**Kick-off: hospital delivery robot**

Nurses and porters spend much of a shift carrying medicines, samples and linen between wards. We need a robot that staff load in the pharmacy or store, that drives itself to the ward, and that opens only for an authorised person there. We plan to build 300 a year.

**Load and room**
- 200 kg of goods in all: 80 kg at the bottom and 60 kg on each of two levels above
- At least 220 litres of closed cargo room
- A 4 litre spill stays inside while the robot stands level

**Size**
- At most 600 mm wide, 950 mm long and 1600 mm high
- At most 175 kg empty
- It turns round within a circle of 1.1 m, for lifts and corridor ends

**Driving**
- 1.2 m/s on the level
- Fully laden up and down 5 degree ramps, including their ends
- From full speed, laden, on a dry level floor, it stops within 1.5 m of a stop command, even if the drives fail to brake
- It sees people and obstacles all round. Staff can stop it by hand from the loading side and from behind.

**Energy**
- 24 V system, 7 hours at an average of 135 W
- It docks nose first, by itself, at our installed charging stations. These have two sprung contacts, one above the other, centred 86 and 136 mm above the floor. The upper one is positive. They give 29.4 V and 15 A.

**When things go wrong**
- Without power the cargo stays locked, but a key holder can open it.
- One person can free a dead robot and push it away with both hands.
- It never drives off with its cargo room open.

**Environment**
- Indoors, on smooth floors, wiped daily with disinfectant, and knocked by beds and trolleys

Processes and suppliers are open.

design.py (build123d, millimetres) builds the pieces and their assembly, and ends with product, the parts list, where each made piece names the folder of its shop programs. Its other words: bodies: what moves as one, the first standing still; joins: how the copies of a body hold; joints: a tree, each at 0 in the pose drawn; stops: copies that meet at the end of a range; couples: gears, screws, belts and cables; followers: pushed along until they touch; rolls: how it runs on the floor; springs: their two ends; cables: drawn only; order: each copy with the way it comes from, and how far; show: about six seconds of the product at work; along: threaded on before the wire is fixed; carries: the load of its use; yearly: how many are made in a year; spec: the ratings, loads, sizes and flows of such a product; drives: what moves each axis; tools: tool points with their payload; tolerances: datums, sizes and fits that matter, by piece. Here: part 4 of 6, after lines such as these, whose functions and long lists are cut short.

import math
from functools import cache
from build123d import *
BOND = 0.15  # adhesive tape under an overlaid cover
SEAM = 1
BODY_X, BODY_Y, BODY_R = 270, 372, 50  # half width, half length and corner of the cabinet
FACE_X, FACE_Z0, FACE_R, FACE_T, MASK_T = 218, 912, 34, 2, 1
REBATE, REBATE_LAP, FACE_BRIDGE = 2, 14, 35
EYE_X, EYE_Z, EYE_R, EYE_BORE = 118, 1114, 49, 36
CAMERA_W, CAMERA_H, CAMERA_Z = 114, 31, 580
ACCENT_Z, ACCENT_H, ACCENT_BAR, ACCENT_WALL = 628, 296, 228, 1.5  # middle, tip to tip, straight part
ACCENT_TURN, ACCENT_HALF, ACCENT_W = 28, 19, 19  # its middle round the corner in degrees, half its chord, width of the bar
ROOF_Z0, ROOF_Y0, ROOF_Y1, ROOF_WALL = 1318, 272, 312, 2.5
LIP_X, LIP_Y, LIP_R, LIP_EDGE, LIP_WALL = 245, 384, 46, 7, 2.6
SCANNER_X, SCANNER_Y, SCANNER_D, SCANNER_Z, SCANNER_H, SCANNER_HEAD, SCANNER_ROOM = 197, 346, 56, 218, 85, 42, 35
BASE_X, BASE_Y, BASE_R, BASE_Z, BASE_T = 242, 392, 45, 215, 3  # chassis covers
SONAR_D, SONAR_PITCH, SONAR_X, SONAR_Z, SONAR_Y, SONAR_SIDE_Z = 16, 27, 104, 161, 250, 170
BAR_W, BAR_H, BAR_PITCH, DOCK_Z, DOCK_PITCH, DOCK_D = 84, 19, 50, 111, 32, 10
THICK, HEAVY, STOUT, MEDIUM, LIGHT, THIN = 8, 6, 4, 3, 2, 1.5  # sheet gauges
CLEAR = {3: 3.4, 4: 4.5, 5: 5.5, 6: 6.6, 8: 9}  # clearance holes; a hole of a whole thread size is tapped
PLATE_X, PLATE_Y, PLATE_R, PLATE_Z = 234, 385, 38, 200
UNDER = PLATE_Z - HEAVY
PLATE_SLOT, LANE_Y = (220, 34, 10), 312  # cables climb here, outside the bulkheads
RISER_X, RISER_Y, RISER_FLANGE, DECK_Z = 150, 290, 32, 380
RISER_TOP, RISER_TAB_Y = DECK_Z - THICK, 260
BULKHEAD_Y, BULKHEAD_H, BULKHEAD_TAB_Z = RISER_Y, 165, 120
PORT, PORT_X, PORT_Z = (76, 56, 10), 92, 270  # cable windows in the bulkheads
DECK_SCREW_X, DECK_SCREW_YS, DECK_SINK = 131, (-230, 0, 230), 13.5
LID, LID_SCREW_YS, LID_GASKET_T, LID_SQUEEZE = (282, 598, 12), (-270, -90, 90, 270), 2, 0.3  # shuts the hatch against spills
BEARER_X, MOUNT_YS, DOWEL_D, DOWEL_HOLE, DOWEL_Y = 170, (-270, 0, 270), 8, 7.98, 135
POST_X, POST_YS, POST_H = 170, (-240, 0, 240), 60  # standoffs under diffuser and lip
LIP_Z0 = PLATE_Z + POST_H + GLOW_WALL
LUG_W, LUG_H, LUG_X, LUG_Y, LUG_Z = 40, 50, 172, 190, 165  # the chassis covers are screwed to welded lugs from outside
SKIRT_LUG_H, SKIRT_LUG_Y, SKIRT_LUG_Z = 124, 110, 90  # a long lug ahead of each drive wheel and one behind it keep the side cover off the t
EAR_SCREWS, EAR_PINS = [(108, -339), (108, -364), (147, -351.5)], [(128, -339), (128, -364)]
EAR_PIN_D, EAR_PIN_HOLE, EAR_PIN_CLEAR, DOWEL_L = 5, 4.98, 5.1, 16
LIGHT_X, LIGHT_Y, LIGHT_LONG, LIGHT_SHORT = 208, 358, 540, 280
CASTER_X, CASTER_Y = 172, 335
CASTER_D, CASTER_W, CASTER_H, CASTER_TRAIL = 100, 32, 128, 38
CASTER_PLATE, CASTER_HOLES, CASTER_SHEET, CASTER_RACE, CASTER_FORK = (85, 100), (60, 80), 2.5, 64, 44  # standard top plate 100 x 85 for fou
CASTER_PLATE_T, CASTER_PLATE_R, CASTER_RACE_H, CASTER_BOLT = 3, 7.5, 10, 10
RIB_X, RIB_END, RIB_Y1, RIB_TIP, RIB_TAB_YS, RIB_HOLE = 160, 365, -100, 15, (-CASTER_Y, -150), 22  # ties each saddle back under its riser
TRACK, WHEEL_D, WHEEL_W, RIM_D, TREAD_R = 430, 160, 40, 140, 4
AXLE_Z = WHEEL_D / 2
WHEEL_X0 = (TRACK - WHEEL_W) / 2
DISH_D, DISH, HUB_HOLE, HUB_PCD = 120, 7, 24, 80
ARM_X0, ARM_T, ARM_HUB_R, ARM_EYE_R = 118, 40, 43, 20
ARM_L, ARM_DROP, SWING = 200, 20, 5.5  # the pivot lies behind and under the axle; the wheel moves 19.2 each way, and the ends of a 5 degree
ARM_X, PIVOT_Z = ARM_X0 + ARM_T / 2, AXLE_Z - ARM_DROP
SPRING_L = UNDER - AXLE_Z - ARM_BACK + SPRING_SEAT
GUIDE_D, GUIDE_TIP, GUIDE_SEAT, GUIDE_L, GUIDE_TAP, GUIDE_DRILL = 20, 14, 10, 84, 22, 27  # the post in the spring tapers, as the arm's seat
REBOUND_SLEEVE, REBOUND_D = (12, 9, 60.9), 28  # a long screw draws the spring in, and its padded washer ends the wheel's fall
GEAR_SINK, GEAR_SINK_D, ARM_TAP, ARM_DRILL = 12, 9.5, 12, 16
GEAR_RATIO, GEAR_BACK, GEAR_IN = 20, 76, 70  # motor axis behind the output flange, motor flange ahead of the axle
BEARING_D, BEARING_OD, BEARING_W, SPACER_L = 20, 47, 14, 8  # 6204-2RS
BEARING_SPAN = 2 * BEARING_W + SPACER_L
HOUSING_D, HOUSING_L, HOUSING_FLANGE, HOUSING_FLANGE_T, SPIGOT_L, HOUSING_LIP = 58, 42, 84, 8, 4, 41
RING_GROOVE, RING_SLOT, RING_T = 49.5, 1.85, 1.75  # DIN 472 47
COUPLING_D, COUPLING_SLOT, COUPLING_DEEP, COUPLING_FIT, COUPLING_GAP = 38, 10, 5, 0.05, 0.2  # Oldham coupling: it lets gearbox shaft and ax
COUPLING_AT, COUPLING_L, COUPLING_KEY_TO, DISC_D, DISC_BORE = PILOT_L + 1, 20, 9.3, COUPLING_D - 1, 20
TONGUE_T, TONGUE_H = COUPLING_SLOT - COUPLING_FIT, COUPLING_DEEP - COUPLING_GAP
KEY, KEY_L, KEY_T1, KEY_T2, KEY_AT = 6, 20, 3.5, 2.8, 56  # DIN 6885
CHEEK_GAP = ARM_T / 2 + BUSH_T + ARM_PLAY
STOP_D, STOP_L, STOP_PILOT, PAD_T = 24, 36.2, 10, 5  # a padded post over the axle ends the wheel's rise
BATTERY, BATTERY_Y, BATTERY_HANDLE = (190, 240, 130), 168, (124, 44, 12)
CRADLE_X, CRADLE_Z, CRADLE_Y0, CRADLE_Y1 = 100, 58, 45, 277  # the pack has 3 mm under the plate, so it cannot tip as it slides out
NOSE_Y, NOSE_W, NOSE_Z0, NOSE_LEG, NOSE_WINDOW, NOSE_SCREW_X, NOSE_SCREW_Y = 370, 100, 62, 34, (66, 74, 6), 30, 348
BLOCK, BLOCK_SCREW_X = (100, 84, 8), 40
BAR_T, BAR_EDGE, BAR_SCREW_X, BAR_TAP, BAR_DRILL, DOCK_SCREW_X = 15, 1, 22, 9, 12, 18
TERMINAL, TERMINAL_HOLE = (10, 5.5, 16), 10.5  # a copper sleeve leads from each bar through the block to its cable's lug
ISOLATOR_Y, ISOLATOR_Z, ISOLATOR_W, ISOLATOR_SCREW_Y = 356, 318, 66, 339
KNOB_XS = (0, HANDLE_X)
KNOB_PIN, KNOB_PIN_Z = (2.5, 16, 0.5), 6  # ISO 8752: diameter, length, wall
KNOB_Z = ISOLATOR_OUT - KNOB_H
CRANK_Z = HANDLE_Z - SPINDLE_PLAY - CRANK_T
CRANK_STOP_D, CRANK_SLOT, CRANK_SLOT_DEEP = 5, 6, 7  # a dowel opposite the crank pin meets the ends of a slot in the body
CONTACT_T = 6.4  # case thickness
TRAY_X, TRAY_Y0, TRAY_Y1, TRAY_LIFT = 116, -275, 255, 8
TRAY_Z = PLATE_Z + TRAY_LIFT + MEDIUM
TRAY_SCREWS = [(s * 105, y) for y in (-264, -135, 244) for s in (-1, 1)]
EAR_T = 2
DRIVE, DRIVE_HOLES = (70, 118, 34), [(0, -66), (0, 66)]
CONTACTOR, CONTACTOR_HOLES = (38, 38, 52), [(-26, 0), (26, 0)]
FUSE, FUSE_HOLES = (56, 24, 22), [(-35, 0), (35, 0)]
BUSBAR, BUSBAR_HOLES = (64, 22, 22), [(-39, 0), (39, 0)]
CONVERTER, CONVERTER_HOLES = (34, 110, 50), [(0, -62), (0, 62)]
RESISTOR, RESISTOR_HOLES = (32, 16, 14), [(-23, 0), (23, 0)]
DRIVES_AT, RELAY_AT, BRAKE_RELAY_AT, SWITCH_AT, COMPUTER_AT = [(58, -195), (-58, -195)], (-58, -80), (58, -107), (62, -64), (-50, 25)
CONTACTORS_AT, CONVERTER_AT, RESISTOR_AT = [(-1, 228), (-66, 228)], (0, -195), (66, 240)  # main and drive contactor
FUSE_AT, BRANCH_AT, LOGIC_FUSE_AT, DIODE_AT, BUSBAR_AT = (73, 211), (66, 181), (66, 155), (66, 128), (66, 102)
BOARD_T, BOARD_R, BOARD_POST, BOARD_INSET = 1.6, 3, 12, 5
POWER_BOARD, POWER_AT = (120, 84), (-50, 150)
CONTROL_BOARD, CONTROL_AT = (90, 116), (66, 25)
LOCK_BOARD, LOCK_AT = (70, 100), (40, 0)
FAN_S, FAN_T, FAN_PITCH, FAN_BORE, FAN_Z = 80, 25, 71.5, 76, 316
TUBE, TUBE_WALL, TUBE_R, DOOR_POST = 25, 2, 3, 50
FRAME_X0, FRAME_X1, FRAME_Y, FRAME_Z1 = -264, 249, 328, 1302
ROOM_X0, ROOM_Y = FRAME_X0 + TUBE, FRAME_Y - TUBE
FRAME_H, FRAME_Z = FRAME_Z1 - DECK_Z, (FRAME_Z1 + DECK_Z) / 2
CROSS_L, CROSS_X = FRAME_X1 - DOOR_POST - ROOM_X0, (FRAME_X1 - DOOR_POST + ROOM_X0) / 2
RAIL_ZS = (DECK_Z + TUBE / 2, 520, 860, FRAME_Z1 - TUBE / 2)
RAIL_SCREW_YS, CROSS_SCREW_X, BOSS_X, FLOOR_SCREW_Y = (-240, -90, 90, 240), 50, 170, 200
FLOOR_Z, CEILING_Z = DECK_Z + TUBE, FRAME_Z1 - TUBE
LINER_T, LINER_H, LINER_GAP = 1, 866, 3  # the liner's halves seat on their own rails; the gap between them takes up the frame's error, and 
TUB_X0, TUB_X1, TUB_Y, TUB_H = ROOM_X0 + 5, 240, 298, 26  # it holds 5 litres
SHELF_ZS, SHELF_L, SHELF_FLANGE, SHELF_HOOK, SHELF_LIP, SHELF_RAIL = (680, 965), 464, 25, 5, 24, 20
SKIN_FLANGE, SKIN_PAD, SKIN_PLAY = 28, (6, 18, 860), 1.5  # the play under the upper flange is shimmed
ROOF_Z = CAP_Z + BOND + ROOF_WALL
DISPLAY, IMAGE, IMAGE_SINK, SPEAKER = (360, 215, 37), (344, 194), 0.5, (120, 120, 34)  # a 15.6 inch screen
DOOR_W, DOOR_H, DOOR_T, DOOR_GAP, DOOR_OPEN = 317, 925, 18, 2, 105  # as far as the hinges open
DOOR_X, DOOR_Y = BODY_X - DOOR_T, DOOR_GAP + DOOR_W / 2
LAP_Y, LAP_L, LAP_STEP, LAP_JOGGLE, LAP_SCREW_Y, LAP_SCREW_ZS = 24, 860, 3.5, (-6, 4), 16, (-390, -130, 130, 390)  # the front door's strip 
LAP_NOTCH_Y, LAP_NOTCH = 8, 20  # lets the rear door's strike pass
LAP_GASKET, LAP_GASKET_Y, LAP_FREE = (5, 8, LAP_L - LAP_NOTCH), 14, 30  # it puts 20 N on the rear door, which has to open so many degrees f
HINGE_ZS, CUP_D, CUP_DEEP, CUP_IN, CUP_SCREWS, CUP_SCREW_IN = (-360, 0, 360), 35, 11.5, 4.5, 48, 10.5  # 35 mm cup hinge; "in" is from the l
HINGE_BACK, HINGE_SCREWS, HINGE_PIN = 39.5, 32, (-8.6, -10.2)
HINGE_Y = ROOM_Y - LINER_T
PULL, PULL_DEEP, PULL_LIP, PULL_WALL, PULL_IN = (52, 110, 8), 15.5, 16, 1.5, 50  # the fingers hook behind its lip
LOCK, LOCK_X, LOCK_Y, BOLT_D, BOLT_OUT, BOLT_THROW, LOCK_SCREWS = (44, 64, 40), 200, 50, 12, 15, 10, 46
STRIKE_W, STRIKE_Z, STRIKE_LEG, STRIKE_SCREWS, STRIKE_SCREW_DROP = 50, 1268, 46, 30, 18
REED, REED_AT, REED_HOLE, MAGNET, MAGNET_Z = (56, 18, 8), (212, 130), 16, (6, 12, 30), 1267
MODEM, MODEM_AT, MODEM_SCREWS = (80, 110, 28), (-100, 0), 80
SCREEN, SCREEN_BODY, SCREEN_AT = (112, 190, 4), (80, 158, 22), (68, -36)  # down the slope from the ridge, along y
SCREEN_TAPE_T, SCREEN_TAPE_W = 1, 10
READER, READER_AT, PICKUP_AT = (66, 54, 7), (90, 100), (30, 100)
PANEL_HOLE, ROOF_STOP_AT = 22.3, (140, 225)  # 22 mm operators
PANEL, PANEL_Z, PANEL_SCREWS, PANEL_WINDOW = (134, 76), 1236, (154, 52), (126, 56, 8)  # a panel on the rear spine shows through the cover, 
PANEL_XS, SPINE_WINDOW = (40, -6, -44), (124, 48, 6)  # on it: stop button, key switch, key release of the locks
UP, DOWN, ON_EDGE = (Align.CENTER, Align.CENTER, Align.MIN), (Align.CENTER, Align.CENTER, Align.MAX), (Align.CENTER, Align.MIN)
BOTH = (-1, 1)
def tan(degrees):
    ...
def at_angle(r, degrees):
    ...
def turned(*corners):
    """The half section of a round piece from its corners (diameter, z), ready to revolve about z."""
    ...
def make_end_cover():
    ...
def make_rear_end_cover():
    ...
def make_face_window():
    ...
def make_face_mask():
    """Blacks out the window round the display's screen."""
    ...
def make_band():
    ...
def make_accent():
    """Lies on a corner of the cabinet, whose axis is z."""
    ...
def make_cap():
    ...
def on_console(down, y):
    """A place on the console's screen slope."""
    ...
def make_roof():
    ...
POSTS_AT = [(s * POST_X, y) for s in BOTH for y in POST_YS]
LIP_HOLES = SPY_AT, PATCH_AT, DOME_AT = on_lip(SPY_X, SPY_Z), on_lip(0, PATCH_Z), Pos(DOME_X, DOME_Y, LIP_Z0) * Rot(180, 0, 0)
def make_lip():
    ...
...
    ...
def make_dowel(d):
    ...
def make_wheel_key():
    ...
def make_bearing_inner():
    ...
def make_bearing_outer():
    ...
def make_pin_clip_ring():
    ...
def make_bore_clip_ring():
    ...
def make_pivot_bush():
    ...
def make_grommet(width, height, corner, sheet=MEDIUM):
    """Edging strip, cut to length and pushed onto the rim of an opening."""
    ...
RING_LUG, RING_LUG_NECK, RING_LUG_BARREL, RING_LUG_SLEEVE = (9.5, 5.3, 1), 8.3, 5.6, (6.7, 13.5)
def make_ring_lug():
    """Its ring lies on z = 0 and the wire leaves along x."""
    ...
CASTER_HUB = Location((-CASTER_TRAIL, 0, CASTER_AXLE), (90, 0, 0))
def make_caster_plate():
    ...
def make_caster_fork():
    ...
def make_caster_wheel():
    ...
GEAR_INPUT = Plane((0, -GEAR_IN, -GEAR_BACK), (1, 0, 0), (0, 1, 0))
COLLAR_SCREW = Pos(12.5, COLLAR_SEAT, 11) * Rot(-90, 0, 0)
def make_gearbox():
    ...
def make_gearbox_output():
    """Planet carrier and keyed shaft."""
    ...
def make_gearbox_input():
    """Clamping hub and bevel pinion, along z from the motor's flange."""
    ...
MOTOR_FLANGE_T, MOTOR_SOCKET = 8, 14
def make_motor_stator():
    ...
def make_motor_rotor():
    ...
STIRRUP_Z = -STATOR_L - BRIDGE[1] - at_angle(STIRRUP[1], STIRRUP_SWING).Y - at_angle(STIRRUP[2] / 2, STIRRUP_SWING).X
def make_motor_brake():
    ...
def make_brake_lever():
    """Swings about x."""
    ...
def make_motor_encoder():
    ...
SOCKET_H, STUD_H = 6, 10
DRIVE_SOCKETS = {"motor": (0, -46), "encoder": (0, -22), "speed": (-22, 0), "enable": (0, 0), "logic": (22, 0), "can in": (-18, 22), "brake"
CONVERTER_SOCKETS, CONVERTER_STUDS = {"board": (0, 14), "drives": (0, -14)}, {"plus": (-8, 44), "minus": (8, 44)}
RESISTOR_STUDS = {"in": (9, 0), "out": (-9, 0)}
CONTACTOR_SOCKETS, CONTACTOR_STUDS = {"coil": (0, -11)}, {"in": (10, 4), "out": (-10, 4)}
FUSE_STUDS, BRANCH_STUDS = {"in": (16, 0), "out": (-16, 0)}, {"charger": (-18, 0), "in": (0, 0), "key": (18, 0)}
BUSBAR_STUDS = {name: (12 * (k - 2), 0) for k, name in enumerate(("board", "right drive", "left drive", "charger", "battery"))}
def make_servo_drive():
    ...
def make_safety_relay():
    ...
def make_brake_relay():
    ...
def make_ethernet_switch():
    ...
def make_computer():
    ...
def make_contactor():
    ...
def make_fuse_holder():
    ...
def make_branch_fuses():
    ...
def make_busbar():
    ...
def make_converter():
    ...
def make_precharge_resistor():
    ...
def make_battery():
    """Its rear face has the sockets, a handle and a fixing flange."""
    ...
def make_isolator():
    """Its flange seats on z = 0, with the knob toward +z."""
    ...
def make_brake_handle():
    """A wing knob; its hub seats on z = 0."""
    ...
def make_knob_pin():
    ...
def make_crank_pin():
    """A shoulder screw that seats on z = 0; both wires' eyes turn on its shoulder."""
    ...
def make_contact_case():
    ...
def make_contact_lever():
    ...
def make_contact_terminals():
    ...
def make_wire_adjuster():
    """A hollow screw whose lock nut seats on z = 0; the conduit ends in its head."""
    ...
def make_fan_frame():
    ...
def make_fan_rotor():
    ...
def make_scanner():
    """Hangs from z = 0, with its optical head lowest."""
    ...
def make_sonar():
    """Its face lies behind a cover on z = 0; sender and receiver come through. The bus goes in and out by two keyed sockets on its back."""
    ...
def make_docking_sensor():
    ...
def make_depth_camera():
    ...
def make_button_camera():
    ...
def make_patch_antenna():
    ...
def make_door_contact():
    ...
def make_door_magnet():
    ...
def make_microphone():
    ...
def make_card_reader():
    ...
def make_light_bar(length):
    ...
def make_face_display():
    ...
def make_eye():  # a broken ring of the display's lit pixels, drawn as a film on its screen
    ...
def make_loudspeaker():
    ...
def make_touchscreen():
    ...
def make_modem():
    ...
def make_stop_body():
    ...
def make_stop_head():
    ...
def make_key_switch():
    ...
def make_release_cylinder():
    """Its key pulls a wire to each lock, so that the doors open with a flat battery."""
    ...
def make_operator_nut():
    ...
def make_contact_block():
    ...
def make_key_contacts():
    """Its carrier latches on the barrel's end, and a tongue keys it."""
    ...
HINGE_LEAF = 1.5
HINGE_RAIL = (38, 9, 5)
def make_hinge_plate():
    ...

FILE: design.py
@cache
def make_hinge_arm():
    """Clips onto the plate's rail."""
    px, pz = HINGE_PIN
    with BuildPart() as arm:
        with Locations((HINGE_BACK - 4, 0, HINGE_LEAF)):
            Box(HINGE_RAIL[0] + 8, 13, 10, align=UP)
        with Locations((HINGE_BACK, 0, HINGE_LEAF)):
            Box(*HINGE_RAIL, align=UP, mode=Mode.SUBTRACT)
        with BuildSketch(Plane.XZ):  # the neck, cranked round the door's edge
            Polygon((px - 2, pz), (px - 2, pz + 17), (HINGE_BACK - 25, 11.5), (HINGE_BACK - 25, 6), (3, pz + 12.5), (px - 0.5, pz + 12.5), (px - 0.5, pz), align=None)
            with Locations(HINGE_PIN):
                Circle(2)
                Circle(1.03, mode=Mode.SUBTRACT)
        extrude(amount=3.8, both=True)
    return arm.part

@cache
def make_hinge_cup():
    with BuildPart() as cup:
        with BuildSketch(Plane.YZ):
            with Locations((0, CUP_IN)):
                Circle(CUP_D / 2 + 1.2)
            with Locations((0, CUP_SCREW_IN)):
                SlotOverall(CUP_SCREWS + 14, 13)
                with GridLocations(CUP_SCREWS, 0, 2, 1):
                    Circle(CLEAR[4] / 2, mode=Mode.SUBTRACT)
        extrude(amount=HINGE_LEAF)
        with Locations(Location((0, 0, CUP_IN), (0, -90, 0))):
            Cylinder(CUP_D / 2, CUP_DEEP, align=UP)
            Cylinder(CUP_D / 2 - 0.6, 2 * (CUP_DEEP - 0.5), mode=Mode.SUBTRACT)
        with Locations(Location((HINGE_PIN[0], 0, HINGE_PIN[1]), (90, 0, 0))):
            Cylinder(1, 16)
    return cup.part


@cache
def make_door_pull():
    """Its flange seats on z = 0, and its lip lies toward +x."""
    wide, high, corner = (size - 2 * PULL_WALL for size in PULL)
    with BuildPart() as pull:
        with BuildSketch():
            RectangleRounded(PULL[0] + 10, PULL[1] + 10, PULL[2] + 5)
            with Locations((-PULL_LIP / 2, 0)):
                RectangleRounded(wide - PULL_LIP, high, corner, mode=Mode.SUBTRACT)
        extrude(amount=PULL_WALL)
        with BuildSketch():
            RectangleRounded(*PULL)
        extrude(amount=-PULL_DEEP)
        with BuildSketch():
            RectangleRounded(wide, high, corner)
        extrude(amount=PULL_WALL - PULL_DEEP, mode=Mode.SUBTRACT)
    return pull.part


BOLT_L, BOLT_COLLAR = 38, (16, 4)


@cache
def make_lock_case():
    with BuildPart() as case:
        with BuildSketch():
            RectangleRounded(*LOCK[:2], 3)
        extrude(amount=LOCK[2])
        seat, d = BOLT_L - BOLT_OUT - BOLT_COLLAR[1], BOLT_COLLAR[0] + 0.2
        top = BOLT_L - BOLT_OUT + BOLT_THROW
        revolve(turned((0, 0), (BOLT_D + 0.2, 0), (BOLT_D + 0.2, seat), (d, seat), (d, top), (0, top)), Axis.Z, mode=Mode.SUBTRACT)
        extrude(holes(grid([0], pair(LOCK_SCREWS / 2)), 4), amount=8, mode=Mode.SUBTRACT)
    return case.part


@cache
def make_lock_bolt():
    with BuildPart() as bolt:
        with Locations((0, 0, -BOLT_OUT)):
            Cylinder(BOLT_D / 2, BOLT_L, align=UP)
        chamfer(bolt.edges().group_by(Axis.Z)[0], 2)
        with Locations((0, 0, BOLT_L - BOLT_OUT)):
            Cylinder(BOLT_COLLAR[0] / 2, BOLT_COLLAR[1], align=DOWN)
    return bolt.part


# ================================================================ places
HOME, OVER = Location(), Rot(180, 0, 0)  # a screw placed OVER points up
FRONT_VIEW, SIDE_VIEW = Plane.XZ.location, Plane.YZ.location  # stand a flat piece up, its face toward -y or +x
ENDS = [Rot(0, 0, 0), Rot(0, 0, 180)]  # front and rear


def at(points, z=0.0, turn=HOME):
    return [Pos(x, y, z) * turn for x, y in points]


def each(places, *within):
    """The places within, repeated in every one of places."""
    return [place * inner for place in places for inner in within]


def facing(points, y):
    """Places (x, z) on the front and the rear plane y from the middle, with z pointing outward."""
    return [Pos(x, s * y, z) * Rot(-90 * s, 0, 0) for s in BOTH for x, z in points]


# ---- chassis
RISERS = each(ENDS, Pos(RISER_X, 0, PLATE_Z))
RISER_NUTS = each(RISERS, *at(grid([DECK_SCREW_X - RISER_X], DECK_SCREW_YS), RISER_TOP - PLATE_Z - MEDIUM, OVER))
BULKHEADS = each(ENDS, Pos(0, MEDIUM - BULKHEAD_Y, PLATE_Z) * FRONT_VIEW)
CASTERS = at([(s * CASTER_X, k * CASTER_Y) for k in BOTH for s in (1, -1)], CASTER_H)
CASTER_UNITS = each(CASTERS, Rot(0, 0, -90))
CASTER_WHEELS = each(CASTER_UNITS, CASTER_HUB)
CASTER_SCREWS = each(CASTERS, *at(grid(*(pair(v / 2) for v in CASTER_HOLES)), -CASTER_PLATE_T, OVER))
RIBS, PIVOT_RIBS = (at(grid((x, -x), [0]), 0, SIDE_VIEW) for x in (RIB_X, PIVOT_RIB_X))
BATTERY_AT = Pos(0, BATTERY_Y, CRADLE_Z + MEDIUM)
BATTERY_FIXINGS = [Pos(x, BATTERY_BACK, CRADLE_Z + z) * Rot(-90, 0, 0) for x, z in BATTERY_SCREWS_AT]
DOCK_AT = Pos(0, -NOSE_Y, DOCK_Z) * FRONT_VIEW
ISOLATOR_AT, HANDLE_AT = (ENDS[1] * Pos(-x, -ISOLATOR_Y, ISOLATOR_Z) * FRONT_VIEW for x in KNOB_XS)
ADJUSTERS = each([HANDLE_AT], *OUTLETS)
CRANK_AT, CONTACT_AT = HANDLE_AT * Pos(Z=CRANK_Z), HANDLE_AT * CONTACT_SEAT * Pos(Z=-CONTACT_T)
NOSE_PANEL_SCREWS = each([DOCK_AT, ISOLATOR_AT], *at(grid(pair(BLOCK_SCREW_X), [0]), -MEDIUM, OVER))
TERMINALS = [DOCK_AT * Pos(x, y, BLOCK[2]) * OVER * end for (x, y), end in zip(TERMINALS_AT, ENDS[::-1])]  # lower and upper bar
SCANNERS = each(ENDS, Pos(SCANNER_X, -SCANNER_Y, SCANNER_Z + SCANNER_H))
LID_Z = DECK_Z + LID_GASKET_T - LID_SQUEEZE
FAN_AT = Pos(0, BULKHEAD_Y - MEDIUM, FAN_Z) * FRONT_VIEW
FAN_FIXINGS = each([FAN_AT], *at(grid(pair(FAN_PITCH / 2), pair(FAN_PITCH / 2))))
TRAY_POSTS = at(TRAY_POSTS_AT, TRAY_Z - MEDIUM)
BOARD_Z, LOCK_BOARD_Z = TRAY_Z - MEDIUM + BOARD_POST, CEILING_Z - THIN + BOARD_POST
LIP_TOP = LIP_Z0 + LIP_WALL
FLANKS = each(ENDS, Pos(BASE_X - BASE_T, 0, 0) * SIDE_VIEW)
LUGS = each(ENDS, *at(grid(pair(LUG_X), [BASE_T - BASE_Y]), UNDER, FRONT_VIEW)) + each(FLANKS, *at(grid(pair(LUG_Y), [UNDER])))
SKIRT_LUGS = each(FLANKS, *at(grid(pair(SKIRT_LUG_Y), [UNDER])))
COVER_FIXINGS = each(LUGS[:4], Pos(0, LUG_Z - UNDER, BASE_T)) + each(FLANKS, *at(SIDE_SCREWS_AT, BASE_T))
END_SONARS = each(ENDS, *[Pos(x, BASE_T - BASE_Y, SONAR_Z) * FRONT_VIEW for x in pair(SONAR_X)])
SIDE_SONARS = each(FLANKS, *at(grid(pair(SONAR_Y), [SONAR_SIDE_Z])))

# ---- drive modules, left (+x) and right
SIDES = [Pos(Z=AXLE_Z) * Rot(0, a, 0) for a in (0, 180)]
ARMS = each(SIDES, Pos(X=ARM_X0) * Rot(0, 90, 0))
AXLES = each(ARMS, Pos(Z=ARM_T))
WHEELS = each(ARMS, Pos(Z=WHEEL_X0 - ARM_X0))
MOTORS = [Plane((s * (ARM_X0 - GEAR_BACK), -GEAR_IN, AXLE_Z), (-1, 0, 0), (0, 1, 0)).location for s in (1, -1)]
INPUTS = each(ARMS, GEAR_INPUT.location)
BEARINGS = each(AXLES, HOME, Pos(Z=BEARING_W + SPACER_L))
PIVOTS = [Pos(s * ARM_X, ARM_L, PIVOT_Z) * Rot(0, 90 * s, 0) for s in (1, -1)]
PINS = each(PIVOTS, Pos(Z=CHEEK_GAP + HEAVY) * OVER)
REBOUNDS = at(SPRINGS_AT, UNDER - GUIDE_L - REBOUND_SLEEVE[2])
BRAKE_LEVERS = each(MOTORS, Pos(Z=STIRRUP_Z))
LIP_WASHER, LUG_WASHER, WAVE_WASHER = (9, 4.3, 0.8), (12, 4.3, 1), (10, 5.3, 0.5)  # outside, bore, thickness

# ---- cabinet
POST_Y, BACK_RAIL_X, DOOR_RAIL_X = FRAME_Y - TUBE / 2, FRAME_X0 + TUBE / 2, FRAME_X1 - TUBE / 2
HANDS = [Pos(Z=FRAME_Z) * Rot(a, 0, 0) for a in (180, 0)]  # the front door is the rear one turned over
DOORS = each(HANDS, Pos(DOOR_X, DOOR_Y) * SIDE_VIEW)
HINGES = each(DOORS, *[Plane((HINGE_Y - DOOR_Y, z, 0), (0, 0, -1), (-1, 0, 0)).location for z in HINGE_ZS])
DOOR_FIXINGS = [door * place for door, nuts in zip(DOORS, DOOR_NUTS_AT) for place in at(nuts)]
CUP_FIXINGS = each(DOORS, *at(CUP_SCREWS_AT, -HINGE_LEAF, OVER))
STRIKE_FIXINGS = [door * place for door, up in zip(DOORS, BOTH) for place in at(strike_screws(up), -MEDIUM, OVER)]
SHELF_X = ROOM_X0 + 4 * LINER_T + SHELF_L / 2
TUB_AT = Pos(TUB_X, 0, FLOOR_Z + MEDIUM)
SHELF_RAILS = [Pos(SHELF_X, 0, z) * end * Pos(Y=-HINGE_Y) for z in SHELF_ZS for end in ENDS]
SKIN_NUTS = at(grid([BACK_RAIL_X], RAIL_SCREW_YS), FRAME_Z1) + at(grid([BACK_RAIL_X], RAIL_SCREW_YS), DECK_Z, OVER)
SKIN_SHIMS = [place * Pos(Z=k * SHIM[2]) for k in range(round(SKIN_PLAY / SHIM[2])) for place in SKIN_NUTS[:4]]
CEILING_NUTS, FLOOR_NUTS = at(CEILING_SCREWS_AT, CEILING_Z, OVER), at(FLOOR_SCREWS_AT, FLOOR_Z)
LINER_NUTS, SPINE_NUTS = each(facing(LINER_SCREWS_AT, ROOM_Y), OVER), facing(SPINE_SCREWS_AT, FRAME_Y)
HINGE_NUTS = each(HINGES, *at(grid([HINGE_BACK], pair(HINGE_SCREWS / 2)), -LINER_T))
BACK_NUTS = each([Pos(X=ROOM_X0) * SIDE_VIEW], *at(BACK_SCREWS_AT))
RIVET_NUTS = SKIN_NUTS + CEILING_NUTS + FLOOR_NUTS + LINER_NUTS + SPINE_NUTS + HINGE_NUTS + BACK_NUTS
BUNDLES = FACE_BUNDLE, REAR_BUNDLE, ROOF_BUNDLE = (-105, -1), (-105, 1), (105, 1)  # where the loom climbs: x, and the end
SPINE_FACES = each(ENDS, Pos(Y=-FRAME_Y - MEDIUM) * FRONT_VIEW)
COVER_BOSSES = facing(BOSSES_AT, FRAME_Y)
COVER_SEATS = each(COVER_BOSSES, Pos(Z=-TUBE) * OVER)
ROOF_BOSSES = at(ROOF_BOSSES_AT, CEILING_Z)
LOCKS, REEDS = at(LOCKS_AT, CEILING_Z), at(REEDS_AT, CEILING_Z - THIN, OVER)
FACE_AT, PANEL_AT = Pos(Y=REBATE - BOND - BODY_Y) * FRONT_VIEW, SPINE_FACES[1] * Pos(0, PANEL_Z, PANEL_DEEP)
PANEL_FIXINGS = each([PANEL_AT], *at(PANEL_SCREWS_AT, -PANEL_DEEP))
ACCENTS = each(ENDS, *[Pos(s * (BODY_X - BODY_R), BODY_R - BODY_Y, ACCENT_Z) * Rot(0, 0, s * ACCENT_TURN) * Rot(0, 90 - s * 90, 0) for s in BOTH])
TOUCHSCREEN_AT = on_console(*SCREEN_AT) * Pos(Z=SCREEN_TAPE_T)
OPERATORS = [Pos(*ROOF_STOP_AT, ROOF_Z), *each([PANEL_AT], *at(grid(PANEL_XS, [0])))]  # two stop buttons, key switch, key release
OPERATOR_NUTS = [place * Pos(Z=-(LIGHT if k else ROOF_WALL)) * OVER for k, place in enumerate(OPERATORS)]

if __name__ == "__main__":
    assembly = Compound(children=[
        Pos(Z=UNDER) * make_chassis_plate(),  # Chassis plate-1
        *[p * make_riser() for p in RISERS],  # Riser
        *[p * make_clinch_nut(6) for p in RISER_NUTS],  # Riser nut
        *[p * make_bulkhead() for p in BULKHEADS],  # Bulkhead
        *[p * make_grommet(*PORT) for p in each(BULKHEADS, *at(grid(pair(PORT_X), [PORT_Z - PLATE_Z])))],  # Port grommet
        BULKHEADS[0] * Pos(Y=FAN_Z - PLATE_Z) * make_grommet(FAN_BORE, FAN_BORE, FAN_BORE / 2),  # Inlet grommet-1
        *[p * make_grommet(*PLATE_SLOT, HEAVY) for p in at(grid([0], pair(LANE_Y)), UNDER)],  # Slot grommet
        *[p * make_pivot_cheek() for p in at(CHEEKS_AT, PIVOT_Z, SIDE_VIEW)],  # Pivot cheek
        *[p * make_caster_saddle() for p in CASTERS],  # Caster saddle
        *[p * make_caster_rib() for p in RIBS],  # Caster rib
        *[p * make_pivot_rib() for p in PIVOT_RIBS],  # Pivot rib
        *[p * make_grommet(RIB_HOLE, RIB_HOLE, RIB_HOLE / 2, HEAVY) for s, ribs in zip(BOTH, (RIBS, PIVOT_RIBS)) for p in each(ribs, Pos(s * SONAR_Y, SONAR_SIDE_Z, -HEAVY / 2))],  # Rib grommet
        *[p * make_stop_post() for p in at(STOPS_AT, UNDER)],  # Stop post
        *[p * make_stop_pad() for p in at(STOPS_AT, UNDER - STOP_L - PAD_T)],  # Stop pad
        *[p * make_spring_post() for p in at(SPRINGS_AT, UNDER)],  # Spring post
        *[p * make_suspension_spring() for p in at(SPRINGS_AT, UNDER - SPRING_L)],  # Suspension spring
        *[p * make_rebound_sleeve() for p in REBOUNDS],  # Rebound sleeve
        *[p * make_rebound_pad() for p in REBOUNDS],  # Rebound pad
        *[p * make_rebound_washer() for p in each(REBOUNDS, OVER)],  # Rebound washer
        *[p * make_screw("ISO4762 M8x80") for p in each(REBOUNDS, Pos(Z=-MEDIUM) * OVER)],  # Rebound screw with thread lock
        Pos(Z=DECK_Z) * make_deck(),  # Deck-1
        *[p * make_screw("ISO10642 M6x16") for p in at(DECK_SCREWS_AT, DECK_Z)],  # Deck screw
        *[p * make_dowel(DOWEL_D) for p in at(DOWELS_AT, RISER_TOP)],  # Dowel
        Pos(Z=LID_Z) * make_lid_gasket(),  # Lid gasket-1
        Pos(Z=LID_Z) * make_bay_lid(),  # Bay lid-1
        *[p * make_screw("ISO7380 M4x10") for p in at(LID_SCREWS_AT, LID_Z + LIGHT)],  # Lid screw
        *[p * make_caster_plate() for p in CASTER_UNITS],  # Caster plate
        *[p * make_caster_fork() for p in CASTER_UNITS],  # Caster fork
        *[p * make_caster_wheel() for p in CASTER_UNITS],  # Caster wheel
        *[p * make_screw("ISO4762 M8x12") for p in CASTER_SCREWS],  # Caster screw
        *[p * make_swing_arm() for p in at(grid((ARM_X0, -ARM_X0 - ARM_T), [0]), AXLE_Z, SIDE_VIEW)],  # Swing arm
        *[p * make_pivot_bush() for p in each(PIVOTS, Pos(Z=ARM_T / 2), Pos(Z=-ARM_T / 2) * OVER)],  # Pivot bush
        *[p * make_pivot_pin() for p in PINS],  # Pivot pin
        *[p * make_pin_clip_ring() for p in each(PINS, Pos(Z=PIN_GRIP))],  # Pin circlip
        *[p * make_gearbox() for p in ARMS],  # Gearbox
        *[p * make_gearbox_output() for p in ARMS],  # Gearbox output
        *[p * make_gearbox_input() for p in INPUTS],  # Gearbox input
        *[p * make_screw("ISO4762 M5x16") for p in each(INPUTS, COLLAR_SCREW)],  # Collar screw
        *[p * make_screw("ISO4762 M5x40") for p in each(ARMS, *at(GEAR_SCREWS_AT, ARM_T - GEAR_SINK))],  # Gearbox screw
        *[p * make_motor_stator() for p in MOTORS],  # Motor stator
        *[p * make_motor_rotor() for p in MOTORS],  # Motor rotor
        *[p * make_motor_brake() for p in MOTORS],  # Motor brake
        *[p * make_brake_lever() for p in BRAKE_LEVERS],  # Brake lever
        *[p * make_motor_encoder() for p in MOTORS],  # Motor encoder
        *[p * make_screw("ISO4762 M5x16") for p in each(MOTORS, *at(GEAR_SCREWS_AT, -MOTOR_FLANGE_T, OVER))],  # Motor screw
        *[p * make_bearing_housing() for p in AXLES],  # Bearing housing
        *[p * make_screw("ISO4762 M6x16") for p in each(AXLES, *at(HOUSING_SCREWS_AT, HOUSING_FLANGE_T))],  # Housing screw
        *[p * make_bearing_outer() for p in BEARINGS],  # Bearing outer ring
        *[p * make_bearing_inner() for p in BEARINGS],  # Bearing inner ring
        *[p * make_outer_spacer() for p in each(AXLES, Pos(Z=BEARING_W))],  # Outer spacer
        *[p * make_inner_spacer() for p in each(BEARINGS, Pos(Z=BEARING_W))],  # Inner spacer
        *[p * make_bore_clip_ring() for p in each(AXLES, Pos(Z=BEARING_SPAN + RING_SLOT - RING_T))],  # Bore circlip
        *[p * make_coupling_hub() for p in each(ARMS, Pos(Z=COUPLING_AT))],  # Coupling hub
        *[p * make_coupling_disc() for p in each(ARMS, Pos(Z=COUPLING_AT + COUPLING_L + COUPLING_GAP - TONGUE_H))],  # Coupling disc
        *[p * make_axle() for p in AXLES],  # Axle
        *[p * make_wheel_key() for p in each(AXLES, Pos(BEARING_D / 2 - KEY_T1, 0, KEY_AT) * Rot(0, 90, 0))],  # Wheel key
        *[p * make_wheel_hub() for p in WHEELS],  # Wheel hub
        *[p * make_tyre() for p in WHEELS],  # Tyre
        *[p * make_wheel_washer() for p in each(WHEELS, Pos(Z=WHEEL_W - DISH))],  # Wheel washer
        *[p * make_screw("ISO7380 M8x16") for p in each(WHEELS, Pos(Z=WHEEL_W - DISH + MEDIUM))],  # Wheel screw with thread lock
        Pos(Z=CRADLE_Z) * make_battery_cradle(),  # Battery cradle-1
        *[p * make_clinch_nut(5) for p in each(BATTERY_FIXINGS, Pos(Z=-MEDIUM) * OVER)],  # Cradle nut
        BATTERY_AT * make_battery(),  # Battery-1
        *[p * make_screw("ISO4762 M5x10") for p in each(BATTERY_FIXINGS, Pos(Z=MEDIUM))],  # Battery screw
        *[p * make_screw("ISO4762 M6x10") for p in at(CRADLE_SCREWS_AT + NOSE_SCREWS_AT, UNDER - MEDIUM, OVER)],  # Hanger screw
        Pos(0, -NOSE_Y, UNDER) * make_nose_bracket(),  # Nose bracket-1
        DOCK_AT * make_charging_block(),  # Charging block-1
        *[p * make_charging_bar() for p in each([DOCK_AT], *at(grid([0], pair(BAR_PITCH / 2)), BLOCK[2]))],  # Charging bar
        *[p * make_washer(*WAVE_WASHER) for p in each([DOCK_AT], *at(BAR_SCREWS_AT, 0, OVER))],  # Bar spring washer
        *[p * make_screw("ISO4762 M5x16") for p in each([DOCK_AT], *at(BAR_SCREWS_AT, -WAVE_WASHER[2], OVER))],  # Bar screw
        *[p * make_terminal_sleeve() for p in TERMINALS],  # Terminal sleeve
        *[p * make_ring_lug() for p in each(TERMINALS, Pos(Z=TERMINAL[2]))],  # Ring lug
        *[p * make_washer(*WAVE_WASHER) for p in each(TERMINALS, Pos(Z=TERMINAL[2] + RING_LUG[2]))],  # Terminal spring washer
        *[p * make_screw("ISO4762 M5x25") for p in each(TERMINALS, Pos(Z=TERMINAL[2] + RING_LUG[2] + WAVE_WASHER[2]))],  # Terminal screw
        DOCK_AT * Pos(Z=BLOCK[2]) * make_docking_sensor(),  # Docking sensor-1
        *[p * make_screw("ISO4762 M4x12") for p in each([DOCK_AT], *at(grid(pair(DOCK_SCREW_X), [0]), 0, OVER))],  # Sensor screw
        *[p * make_isolator_bracket() for p in at(grid(KNOB_XS, [ISOLATOR_Y]), DECK_Z)],  # Isolator bracket
        *[p * make_screw("ISO4762 M5x10") for p in at(ISOLATOR_SCREWS_AT, DECK_Z + MEDIUM)],  # Isolator bracket screw
        ISOLATOR_AT * make_isolator(),  # Isolator-1
        HANDLE_AT * make_handle_body(),  # Handle body-1
        HANDLE_AT * make_handle_crank(),  # Handle crank-1
        CRANK_AT * Pos(CRANK_PIN_AT) * OVER * make_crank_pin(),  # Crank pin-1
        CRANK_AT * Pos(-CRANK_PIN_AT) * make_dowel(CRANK_STOP_D),  # Crank dowel-1
        HANDLE_AT * Pos(Z=KNOB_Z) * make_brake_handle(),  # Brake handle-1
        HANDLE_AT * Pos(Z=KNOB_Z + KNOB_PIN_Z) * Rot(0, 90, 0) * make_knob_pin(),  # Knob pin-1
        CONTACT_AT * make_contact_case(),  # Handle switch-1
        CONTACT_AT * make_contact_lever(),  # Handle switch lever-1
        CONTACT_AT * make_contact_terminals(),  # Handle switch terminals-1
        *[HANDLE_AT * p * Pos(Z=-CONTACT_T) * OVER * make_screw("ISO4762 M2x12") for p in CONTACT_FIXINGS],  # Switch screw
        *[p * make_screw("ISO4762 M5x12") for p in each([HANDLE_AT], *at(HANDLE_SCREWS_AT))],  # Handle screw
        *[p * make_wire_adjuster() for p in ADJUSTERS],  # Wire adjuster
        *[p * make_screw("ISO4762 M5x10") for p in NOSE_PANEL_SCREWS],  # Nose screw
        *[p * make_scanner_bracket() for p in SCANNERS],  # Scanner bracket
        *[p * make_dowel(EAR_PIN_D) for p in at(half_turned(EAR_PINS), RISER_TOP)],  # Bracket dowel
        *[p * make_washer(*SHIM) for p in at(half_turned(EAR_SCREWS), DECK_Z)],  # Bracket shim
        *[p * make_screw("ISO4762 M5x12") for p in at(half_turned(EAR_SCREWS), DECK_Z + SHIM[2] + STOUT)],  # Bracket screw
        *[p * make_scanner() for p in SCANNERS],  # Laser scanner
        *[p * make_screw("ISO4762 M4x10") for p in each(SCANNERS, *at(SCANNER_SCREWS_AT, STOUT))],  # Scanner screw
        FAN_AT * make_fan_frame(),  # Fan frame-1
        FAN_AT * make_fan_rotor(),  # Fan rotor-1
        *[p * make_clinch_nut(4) for p in each(FAN_FIXINGS, Pos(Z=-MEDIUM) * OVER)],  # Fan nut
        *[p * make_screw("ISO4762 M4x30") for p in each(FAN_FIXINGS, Pos(Z=FAN_T))],  # Fan screw
        *[p * make_standoff(TRAY_LIFT) for p in at(TRAY_SCREWS, PLATE_Z)],  # Tray standoff
        Pos(Z=TRAY_Z) * make_electronics_tray(),  # Electronics tray-1

        *[p * make_clinch_nut(4) for p in at(UNIT_SCREWS_AT, TRAY_Z - MEDIUM, OVER)],  # Tray nut
        *[p * make_screw("ISO4762 M4x8") for p in at(TRAY_SCREWS, TRAY_Z)],  # Tray screw
        *[p * make_servo_drive() for p in at(DRIVES_AT, TRAY_Z)],  # Servo drive
        Pos(*RELAY_AT, TRAY_Z) * make_safety_relay(),  # Safety relay-1
        Pos(*BRAKE_RELAY_AT, TRAY_Z) * make_brake_relay(),  # Brake relay-1
        Pos(*SWITCH_AT, TRAY_Z) * make_ethernet_switch(),  # Ethernet switch-1
        Pos(*COMPUTER_AT, TRAY_Z) * make_computer(),  # Computer-1
        *[p * make_contactor() for p in at(CONTACTORS_AT, TRAY_Z)],  # Contactor
        Pos(*FUSE_AT, TRAY_Z) * make_fuse_holder(),  # Main fuse-1
        Pos(*BRANCH_AT, TRAY_Z) * make_branch_fuses(),  # Branch fuses-1
        Pos(*LOGIC_FUSE_AT, TRAY_Z) * make_fuse_holder(),  # Logic fuse-1
        Pos(*DIODE_AT, TRAY_Z) * make_fuse_holder(),  # Charging diode-1
        Pos(*CONVERTER_AT, TRAY_Z) * make_converter(),  # Converter-1
        Pos(*RESISTOR_AT, TRAY_Z) * make_precharge_resistor(),  # Precharge resistor-1
        Pos(*BUSBAR_AT, TRAY_Z) * make_busbar(),  # Busbar-1
        *[p * make_screw("ISO4762 M4x8") for p in at(UNIT_SCREWS_AT, TRAY_Z + EAR_T)],  # Unit screw with thread lock
        *[p * make_board_post() for p in TRAY_POSTS + at(LOCK_POSTS_AT, CEILING_Z - THIN)],  # Board standoff
        Pos(*POWER_AT, BOARD_Z) * make_power_board(),  # Power board-1
        Pos(*CONTROL_AT, BOARD_Z) * make_controller_board(),  # Controller board-1
        Pos(*LOCK_AT, LOCK_BOARD_Z) * make_lock_board(),  # Lock board-1
        *[p * make_screw("ISO4762 M3x6") for p in at(TRAY_POSTS_AT, BOARD_Z + BOARD_T) + at(LOCK_POSTS_AT, LOCK_BOARD_Z + BOARD_T)],  # Board screw
        *[p * make_light_bar(LIGHT_SHORT) for p in each(ENDS, Pos(0, -LIGHT_Y, PLATE_Z))],  # End light bar
        *[p * make_light_bar(LIGHT_LONG) for p in each(ENDS, Pos(LIGHT_X, 0, PLATE_Z) * Rot(0, 0, 90))],  # Side light bar
        *[p * make_standoff(POST_H) for p in at(POSTS_AT, PLATE_Z)],  # Lip standoff
        HOME * make_diffuser(),  # Diffuser-1
        HOME * make_lip(),  # Lip-1
        *[p * make_washer(*LIP_WASHER) for p in at(POSTS_AT, LIP_TOP)],  # Lip washer
        *[p * make_screw("ISO4762 M4x12") for p in at(POSTS_AT, LIP_TOP + LIP_WASHER[2])],  # Lip screw
        PATCH_AT * make_patch_antenna(),  # Patch antenna-1
        DOME_AT * make_microphone(),  # Microphone-1
        *[p * make_button_camera() for p in (SPY_AT, on_console(*PICKUP_AT))],  # Button camera
        ENDS[0] * make_front_cover(),  # Front cover-1
        ENDS[1] * make_rear_cover(),  # Rear cover-1
        *[p * make_side_cover() for p in FLANKS],  # Side cover
        *[p * make_side_trim() for p in each(FLANKS, Pos(Z=BASE_T))],  # Side trim
        *[p * make_cover_lug() for p in LUGS],  # Cover lug
        *[p * make_skirt_lug() for p in SKIRT_LUGS],  # Skirt lug
        *[p * make_washer(*LUG_WASHER) for p in COVER_FIXINGS],  # Lug washer
        *[p * make_screw("ISO7380 M4x10") for p in each(COVER_FIXINGS, Pos(Z=LUG_WASHER[2]))],  # Lug screw
        *[p * make_sonar() for p in END_SONARS + SIDE_SONARS],  # Ultrasonic sensor
        *[p * make_corner_post() for p in at(grid([BACK_RAIL_X], pair(POST_Y)), FRAME_Z)],  # Corner post
        *[p * make_door_post() for p in each(HANDS, Pos(FRAME_X1 - DOOR_POST / 2, POST_Y))],  # Door post
        Pos(BACK_RAIL_X, 0, FRAME_Z) * Rot(0, 0, 90) * make_back_post(),  # Back post-1
        *[Pos(x, 0, z) * FRONT_VIEW * make_long_rail() for x, z in grid((BACK_RAIL_X, DOOR_RAIL_X), RAIL_ZS[::3])],  # Long rail
        *[Pos(CROSS_X, s * POST_Y, z) * Rot(90 - 90 * s, 90, 0) * make_cross_rail() for s, z in grid(BOTH, RAIL_ZS)],  # Cross rail
        *[p * make_floor_bearer() for p in each(ENDS, Pos(BEARER_X, 0, RAIL_ZS[0]) * FRONT_VIEW)],  # Floor bearer
        *[p * make_rivet_nut() for p in RIVET_NUTS],  # Rivet nut
        *[p * make_crush_sleeve() for p in each(COVER_BOSSES, Pos(Z=-TUBE))],  # Crush sleeve
        *[Pos(x, s * FRAME_Y, z) * Rot(-90 * s, 0, 0) * make_cable_tie() for x, s in BUNDLES for z in RAIL_ZS[1:3]],  # Cable tie
        *[p * make_screw("ISO4762 M8x12") for p in at(MOUNTS_AT, DECK_Z + TUBE_WALL)],  # Cabinet screw
        Pos(Z=CEILING_Z) * make_ceiling(),  # Ceiling-1
        *[p * make_screw("ISO7380 M4x10") for p in each(CEILING_NUTS, Pos(Z=THIN))],  # Ceiling screw
        Pos(Z=FLOOR_Z) * make_liner(),  # Liner-1
        Pos(Z=FLOOR_Z) * make_rear_liner(),  # Rear liner-1
        *[p * make_shelf_rail() for p in SHELF_RAILS],  # Shelf rail
        *[p * make_washer(*LARGE_WASHER[4]) for p in each(LINER_NUTS + BACK_NUTS, Pos(Z=LINER_T))],  # Liner washer
        *[p * make_screw("ISO7380 M4x10") for p in each(LINER_NUTS + BACK_NUTS, Pos(Z=LINER_T + LARGE_WASHER[4][2]))],  # Liner screw
        Pos(Z=FLOOR_Z) * make_cargo_floor(),  # Cargo floor-1
        *[p * make_screw("ISO10642 M4x12") for p in each(FLOOR_NUTS, Pos(Z=MEDIUM))],  # Floor screw
        TUB_AT * make_floor_tub(),  # Floor tub-1
        TUB_AT * Pos(Z=TUB_H) * make_tub_seal(),  # Tub seal-1
        *[Pos(SHELF_X, 0, z) * make_shelf() for z in SHELF_ZS],  # Shelf
        *[Pos(FRAME_X0, y, FRAME_Z) * Rot(0, -90, 0) * make_skin_pad() for y in pair(POST_Y - SEAM / 2)],  # Skin pad
        HOME * make_side_skin(),  # Side skin-1
        *[p * make_washer(*SHIM) for p in SKIN_SHIMS],  # Skin shim
        *[p * make_screw("ISO7380 M4x12") for p in each(SKIN_NUTS[:4], Pos(Z=SKIN_PLAY + THIN)) + each(SKIN_NUTS[4:], Pos(Z=THIN))],  # Skin screw
        *[Pos(Y=y) * FRONT_VIEW * make_spine() for y in pair(FRAME_Y + MEDIUM / 2)],  # Spine
        *[p * make_washer(*LARGE_WASHER[4]) for p in each(SPINE_NUTS, Pos(Z=MEDIUM))],  # Spine washer
        *[p * make_screw("ISO4762 M4x12") for p in each(SPINE_NUTS, Pos(Z=MEDIUM + LARGE_WASHER[4][2]))],  # Spine screw
        *[p * make_depth_camera() for p in each(SPINE_FACES, Pos(Y=CAMERA_Z))],  # Depth camera
        SPINE_FACES[0] * Pos(Y=EYE_Z) * make_face_display(),  # Face display-1
        *[p * make_eye() for p in each(SPINE_FACES[:1], *at(grid(pair(EYE_X), [EYE_Z]), DISPLAY[2] - IMAGE_SINK))],  # Eye
        SPINE_FACES[1] * Pos(Y=EYE_Z) * make_loudspeaker(),  # Loudspeaker-1
        *[p * make_screw("ISO4762 M4x8") for p in each(SPINE_FACES, *at(VESA_AT + CAMERA_SCREWS_AT, -MEDIUM, OVER))],  # Display screw
        *[p * make_clinch_nut(4) for p in each(PANEL_FIXINGS, Pos(Z=-MEDIUM) * OVER)],  # Panel nut
        PANEL_AT * make_operator_panel(),  # Operator panel-1
        *[p * make_screw("ISO4762 M4x8") for p in each(PANEL_FIXINGS, Pos(Z=LIGHT))],  # Panel screw
        Pos(*MODEM_AT, CEILING_Z) * make_modem(),  # Modem-1
        *[p * make_lock_case() for p in LOCKS],  # Lock case
        *[p * make_lock_bolt() for p in LOCKS],  # Lock bolt
        *[p * make_door_contact() for p in REEDS],  # Door contact
        *[Pos(DOOR_X - MAGNET[0], y, MAGNET_Z) * SIDE_VIEW * make_door_magnet() for x, y in REEDS_AT],  # Door magnet
        *[p * make_screw("ISO7380 M4x8") for p in at(LOCK_SCREWS_AT + MODEM_SCREWS_AT, CEILING_Z - THIN, OVER)],  # Lock screw
        ENDS[0] * make_end_cover(),  # End cover-1
        ENDS[1] * make_rear_end_cover(),  # Rear end cover-1
        *[p * make_cover_boss() for p in COVER_BOSSES],  # Cover boss
        *[p * make_insert() for p in each(COVER_BOSSES + ROOF_BOSSES + each([DOCK_AT], *at(grid(pair(BLOCK_SCREW_X), [0]))), OVER)],  # Insert
        *[p * make_washer(*LARGE_WASHER[5]) for p in COVER_SEATS],  # Cover washer
        *[p * make_screw("ISO7380 M5x35") for p in each(COVER_SEATS, Pos(Z=LARGE_WASHER[5][2]))],  # Cover screw
        *[p * make_band() for p in ENDS],  # Band
        *[p * make_accent() for p in ACCENTS],  # Accent
        FACE_AT * make_face_mask(),  # Face mask-1
        FACE_AT * Pos(Z=MASK_T) * make_face_window(),  # Face window-1
        HOME * make_cap(),  # Cap-1
        HOME * make_roof(),  # Roof-1
        *[p * make_roof_boss() for p in ROOF_BOSSES],  # Roof boss
        *[p * make_screw("ISO7380 M5x10") for p in each(ROOF_BOSSES, Pos(Z=-THIN) * OVER)],  # Roof screw
        on_console(*SCREEN_AT) * make_screen_tape(),  # Screen tape-1
        TOUCHSCREEN_AT * make_touchscreen(),  # Touchscreen-1
        on_console(*READER_AT) * make_card_reader(),  # Card reader-1
        *[p * make_stop_body() for p in OPERATORS[:2]],  # Stop button
        *[p * make_stop_head() for p in OPERATORS[:2]],  # Stop head
        *[p * make_operator_nut() for p in OPERATOR_NUTS[:2]],  # Stop nut
        *[p * make_contact_block() for p in OPERATORS[:2]],  # Stop contacts
        OPERATORS[2] * make_key_switch(),  # Key switch-1
        OPERATOR_NUTS[2] * make_operator_nut(),  # Key switch nut-1
        OPERATORS[2] * make_key_contacts(),  # Key switch contacts-1
        OPERATORS[3] * make_release_cylinder(),  # Release cylinder-1
        OPERATOR_NUTS[3] * make_operator_nut(),  # Release nut-1
        *[Pos(FRAME_X1, 0, z) * SIDE_VIEW * make_door_gasket() for z in RAIL_ZS[::3]],  # Door gasket
        *[p * make_door_skin() for p in DOORS],  # Door skin
        DOORS[0] * make_front_door_liner(),  # Front door liner-1
        DOORS[1] * make_rear_door_liner(),  # Rear door liner-1
        *[p * make_clinch_nut(4) for p in each(DOOR_FIXINGS, Pos(Z=LIGHT))],  # Door nut
        *[p * make_door_pull() for p in each(DOORS, Pos(PULL_IN - DOOR_W / 2, 0, DOOR_T))],  # Door pull
        Pos(DOOR_X, 0, FRAME_Z) * make_lap_strip(),  # Lap strip-1
        Pos(DOOR_X - LAP_STEP, LAP_GASKET_Y, FRAME_Z - LAP_NOTCH / 2) * Rot(0, 90, 0) * make_lap_gasket(),  # Lap gasket-1
        *[p * make_screw("ISO7380 M4x8") for p in each(DOORS[:1], *at(LAP_SCREWS_AT, -THIN, OVER))],  # Lap screw
        *[p * make_strike() for p in at(grid([DOOR_X], pair(LOCK_Y)), STRIKE_Z)],  # Strike
        *[p * make_bolt_guard() for p in at(LOCKS_AT, STRIKE_Z - MEDIUM)],  # Bolt guard
        *[p * make_screw("ISO7380 M4x8") for p in STRIKE_FIXINGS],  # Strike screw with thread lock
        *[p * make_hinge_plate() for p in HINGES],  # Hinge plate
        *[p * make_hinge_arm() for p in HINGES],  # Hinge arm
        *[p * make_hinge_cup() for p in HINGES],  # Hinge cup
        *[p * make_screw("ISO7380 M4x8") for p in CUP_FIXINGS],  # Cup screw
        *[p * make_screw("ISO7380 M4x12") for p in each(HINGE_NUTS, Pos(Z=LINER_T + HINGE_LEAF))],  # Hinge screw
    ])


# ================================================================ wiring
BEND, BOWDEN_R = 4, 50  # a lead's radius in diameters, and a Bowden conduit's
X, Y, Z = Vector(1, 0, 0), Vector(0, 1, 0), Vector(0, 0, 1)
PORT_Y, RISE_Y, LOFT_Z = BULKHEAD_Y - 30, 345, 1320  # where the loom turns toward a port, where the trunk climbs, and its level under the roof
TIES_FROM, TIES_TO = RAIL_ZS[1] - 40, RAIL_ZS[2] + 40


def cable(d, finish, *corners, bodies=(), last="frame", radius=None):
    """Runs through the corners with round bends. Its first corners and its last may lie on bodies that move."""
    points = [Vector(c) for c in corners]
    legs = [b - a for a, b in zip(points, points[1:])]
    ways = [leg.normalized() for leg in legs]
    reach = [0, *((radius or BEND * d) * tan(a.get_angle(b) / 2) for a, b in zip(ways, ways[1:])), 0]
    room = [min(1, 0.98 * leg.length / (a + b + 1e-6)) for leg, a, b in zip(legs, reach, reach[1:])]
    on = [*bodies, *["frame"] * len(points)]
    through = [(on[0], points[0], ways[0])]
    for k in range(1, len(legs)):
        back = reach[k] * min(room[k - 1], room[k])
        through += [(on[k], points[k] - ways[k - 1] * back, ways[k - 1]), (on[k], points[k] + ways[k] * back, ways[k])]
    through.append((last, points[-1], ways[-1]))
    return {"d": d, "finish": finish, "through": [[body, [round(v, 2) for v in p], [round(v, 4) for v in way]] for body, p, way in through]}


def spot(place, x=0.0, y=0.0, z=0.0):
    return (place * Pos(x, y, z)).position


def outward(place):
    return place.z_axis.direction


def level(point, z):
    return Vector(point.X, point.Y, z)


def terminals(centre, z, pattern):
    return {name: Vector(centre[0] + x, centre[1] + y, z) for name, (x, y) in pattern.items()}


def sockets(centre, size, pattern):
    return terminals(centre, TRAY_Z + size[2] + SOCKET_H, pattern)


def studs(centre, size, pattern):
    return terminals(centre, TRAY_Z + size[2] + STUD_H, pattern)


def arch(a, b, z, *between):
    """From one upright terminal over to another, at the level z."""
    return [a, level(a, z), *(Vector(x, y, z) for x, y in between), level(b, z), b]


def leave(a, z, x, end, port_z=None, y=LANE_Y):
    """From a terminal in the bay through a bulkhead (end: -1 front, 1 rear), to a point y from the middle."""
    port_z = port_z or z
    drop = [] if port_z == z else [Vector(x, end * (PORT_Y - 2 * abs(z - port_z)), z)]
    return [a, level(a, z), *drop, Vector(x, end * PORT_Y, port_z), Vector(x, end * y, port_z)]


def trunk(a, z, x, end, port_z, top, y=RISE_Y):
    """Out of the bay and up behind an end cover."""
    return [*leave(a, z, x, end, port_z, y), Vector(x, end * y, top)]


def bundled(bundle, k, *levels):
    """Points of the k-th cable of a tied bundle: one lies in the middle and six round it."""
    x, end = bundle
    return [Vector(x, end * (FRAME_Y + TIE_OUT), z) + at_angle(4.8 * (k > 0), 60 * k) for z in levels]


def tied(a, z, x, port_z, bundle, k, top):
    """Out of the bay, into a bundle and up through its ties."""
    return [*trunk(a, z, x, bundle[1], port_z, FLOOR_Z), *bundled(bundle, k, TIES_FROM, top)]


def overhead(x, b):
    """From the head of the rear bundle down onto a terminal on the ceiling."""
    return [Vector(x, PORT_Y - 20, LOFT_Z + 15), level(b, LOFT_Z + 15), b]


LEFT_DRIVE, RIGHT_DRIVE = (sockets(centre, DRIVE, DRIVE_SOCKETS) for centre in DRIVES_AT)
MAIN_K, DRIVE_K = ({**studs(centre, CONTACTOR, CONTACTOR_STUDS), **sockets(centre, CONTACTOR, CONTACTOR_SOCKETS)} for centre in CONTACTORS_AT)
FUSED, BRANCH, MINUS = studs(FUSE_AT, FUSE, FUSE_STUDS), studs(BRANCH_AT, FUSE, BRANCH_STUDS), studs(BUSBAR_AT, BUSBAR, BUSBAR_STUDS)
LOGIC_FUSE, DIODE, PRECHARGE = studs(LOGIC_FUSE_AT, FUSE, FUSE_STUDS), studs(DIODE_AT, FUSE, FUSE_STUDS), studs(RESISTOR_AT, RESISTOR, RESISTOR_STUDS)
STEADY = {**studs(CONVERTER_AT, CONVERTER, CONVERTER_STUDS), **sockets(CONVERTER_AT, CONVERTER, CONVERTER_SOCKETS)}
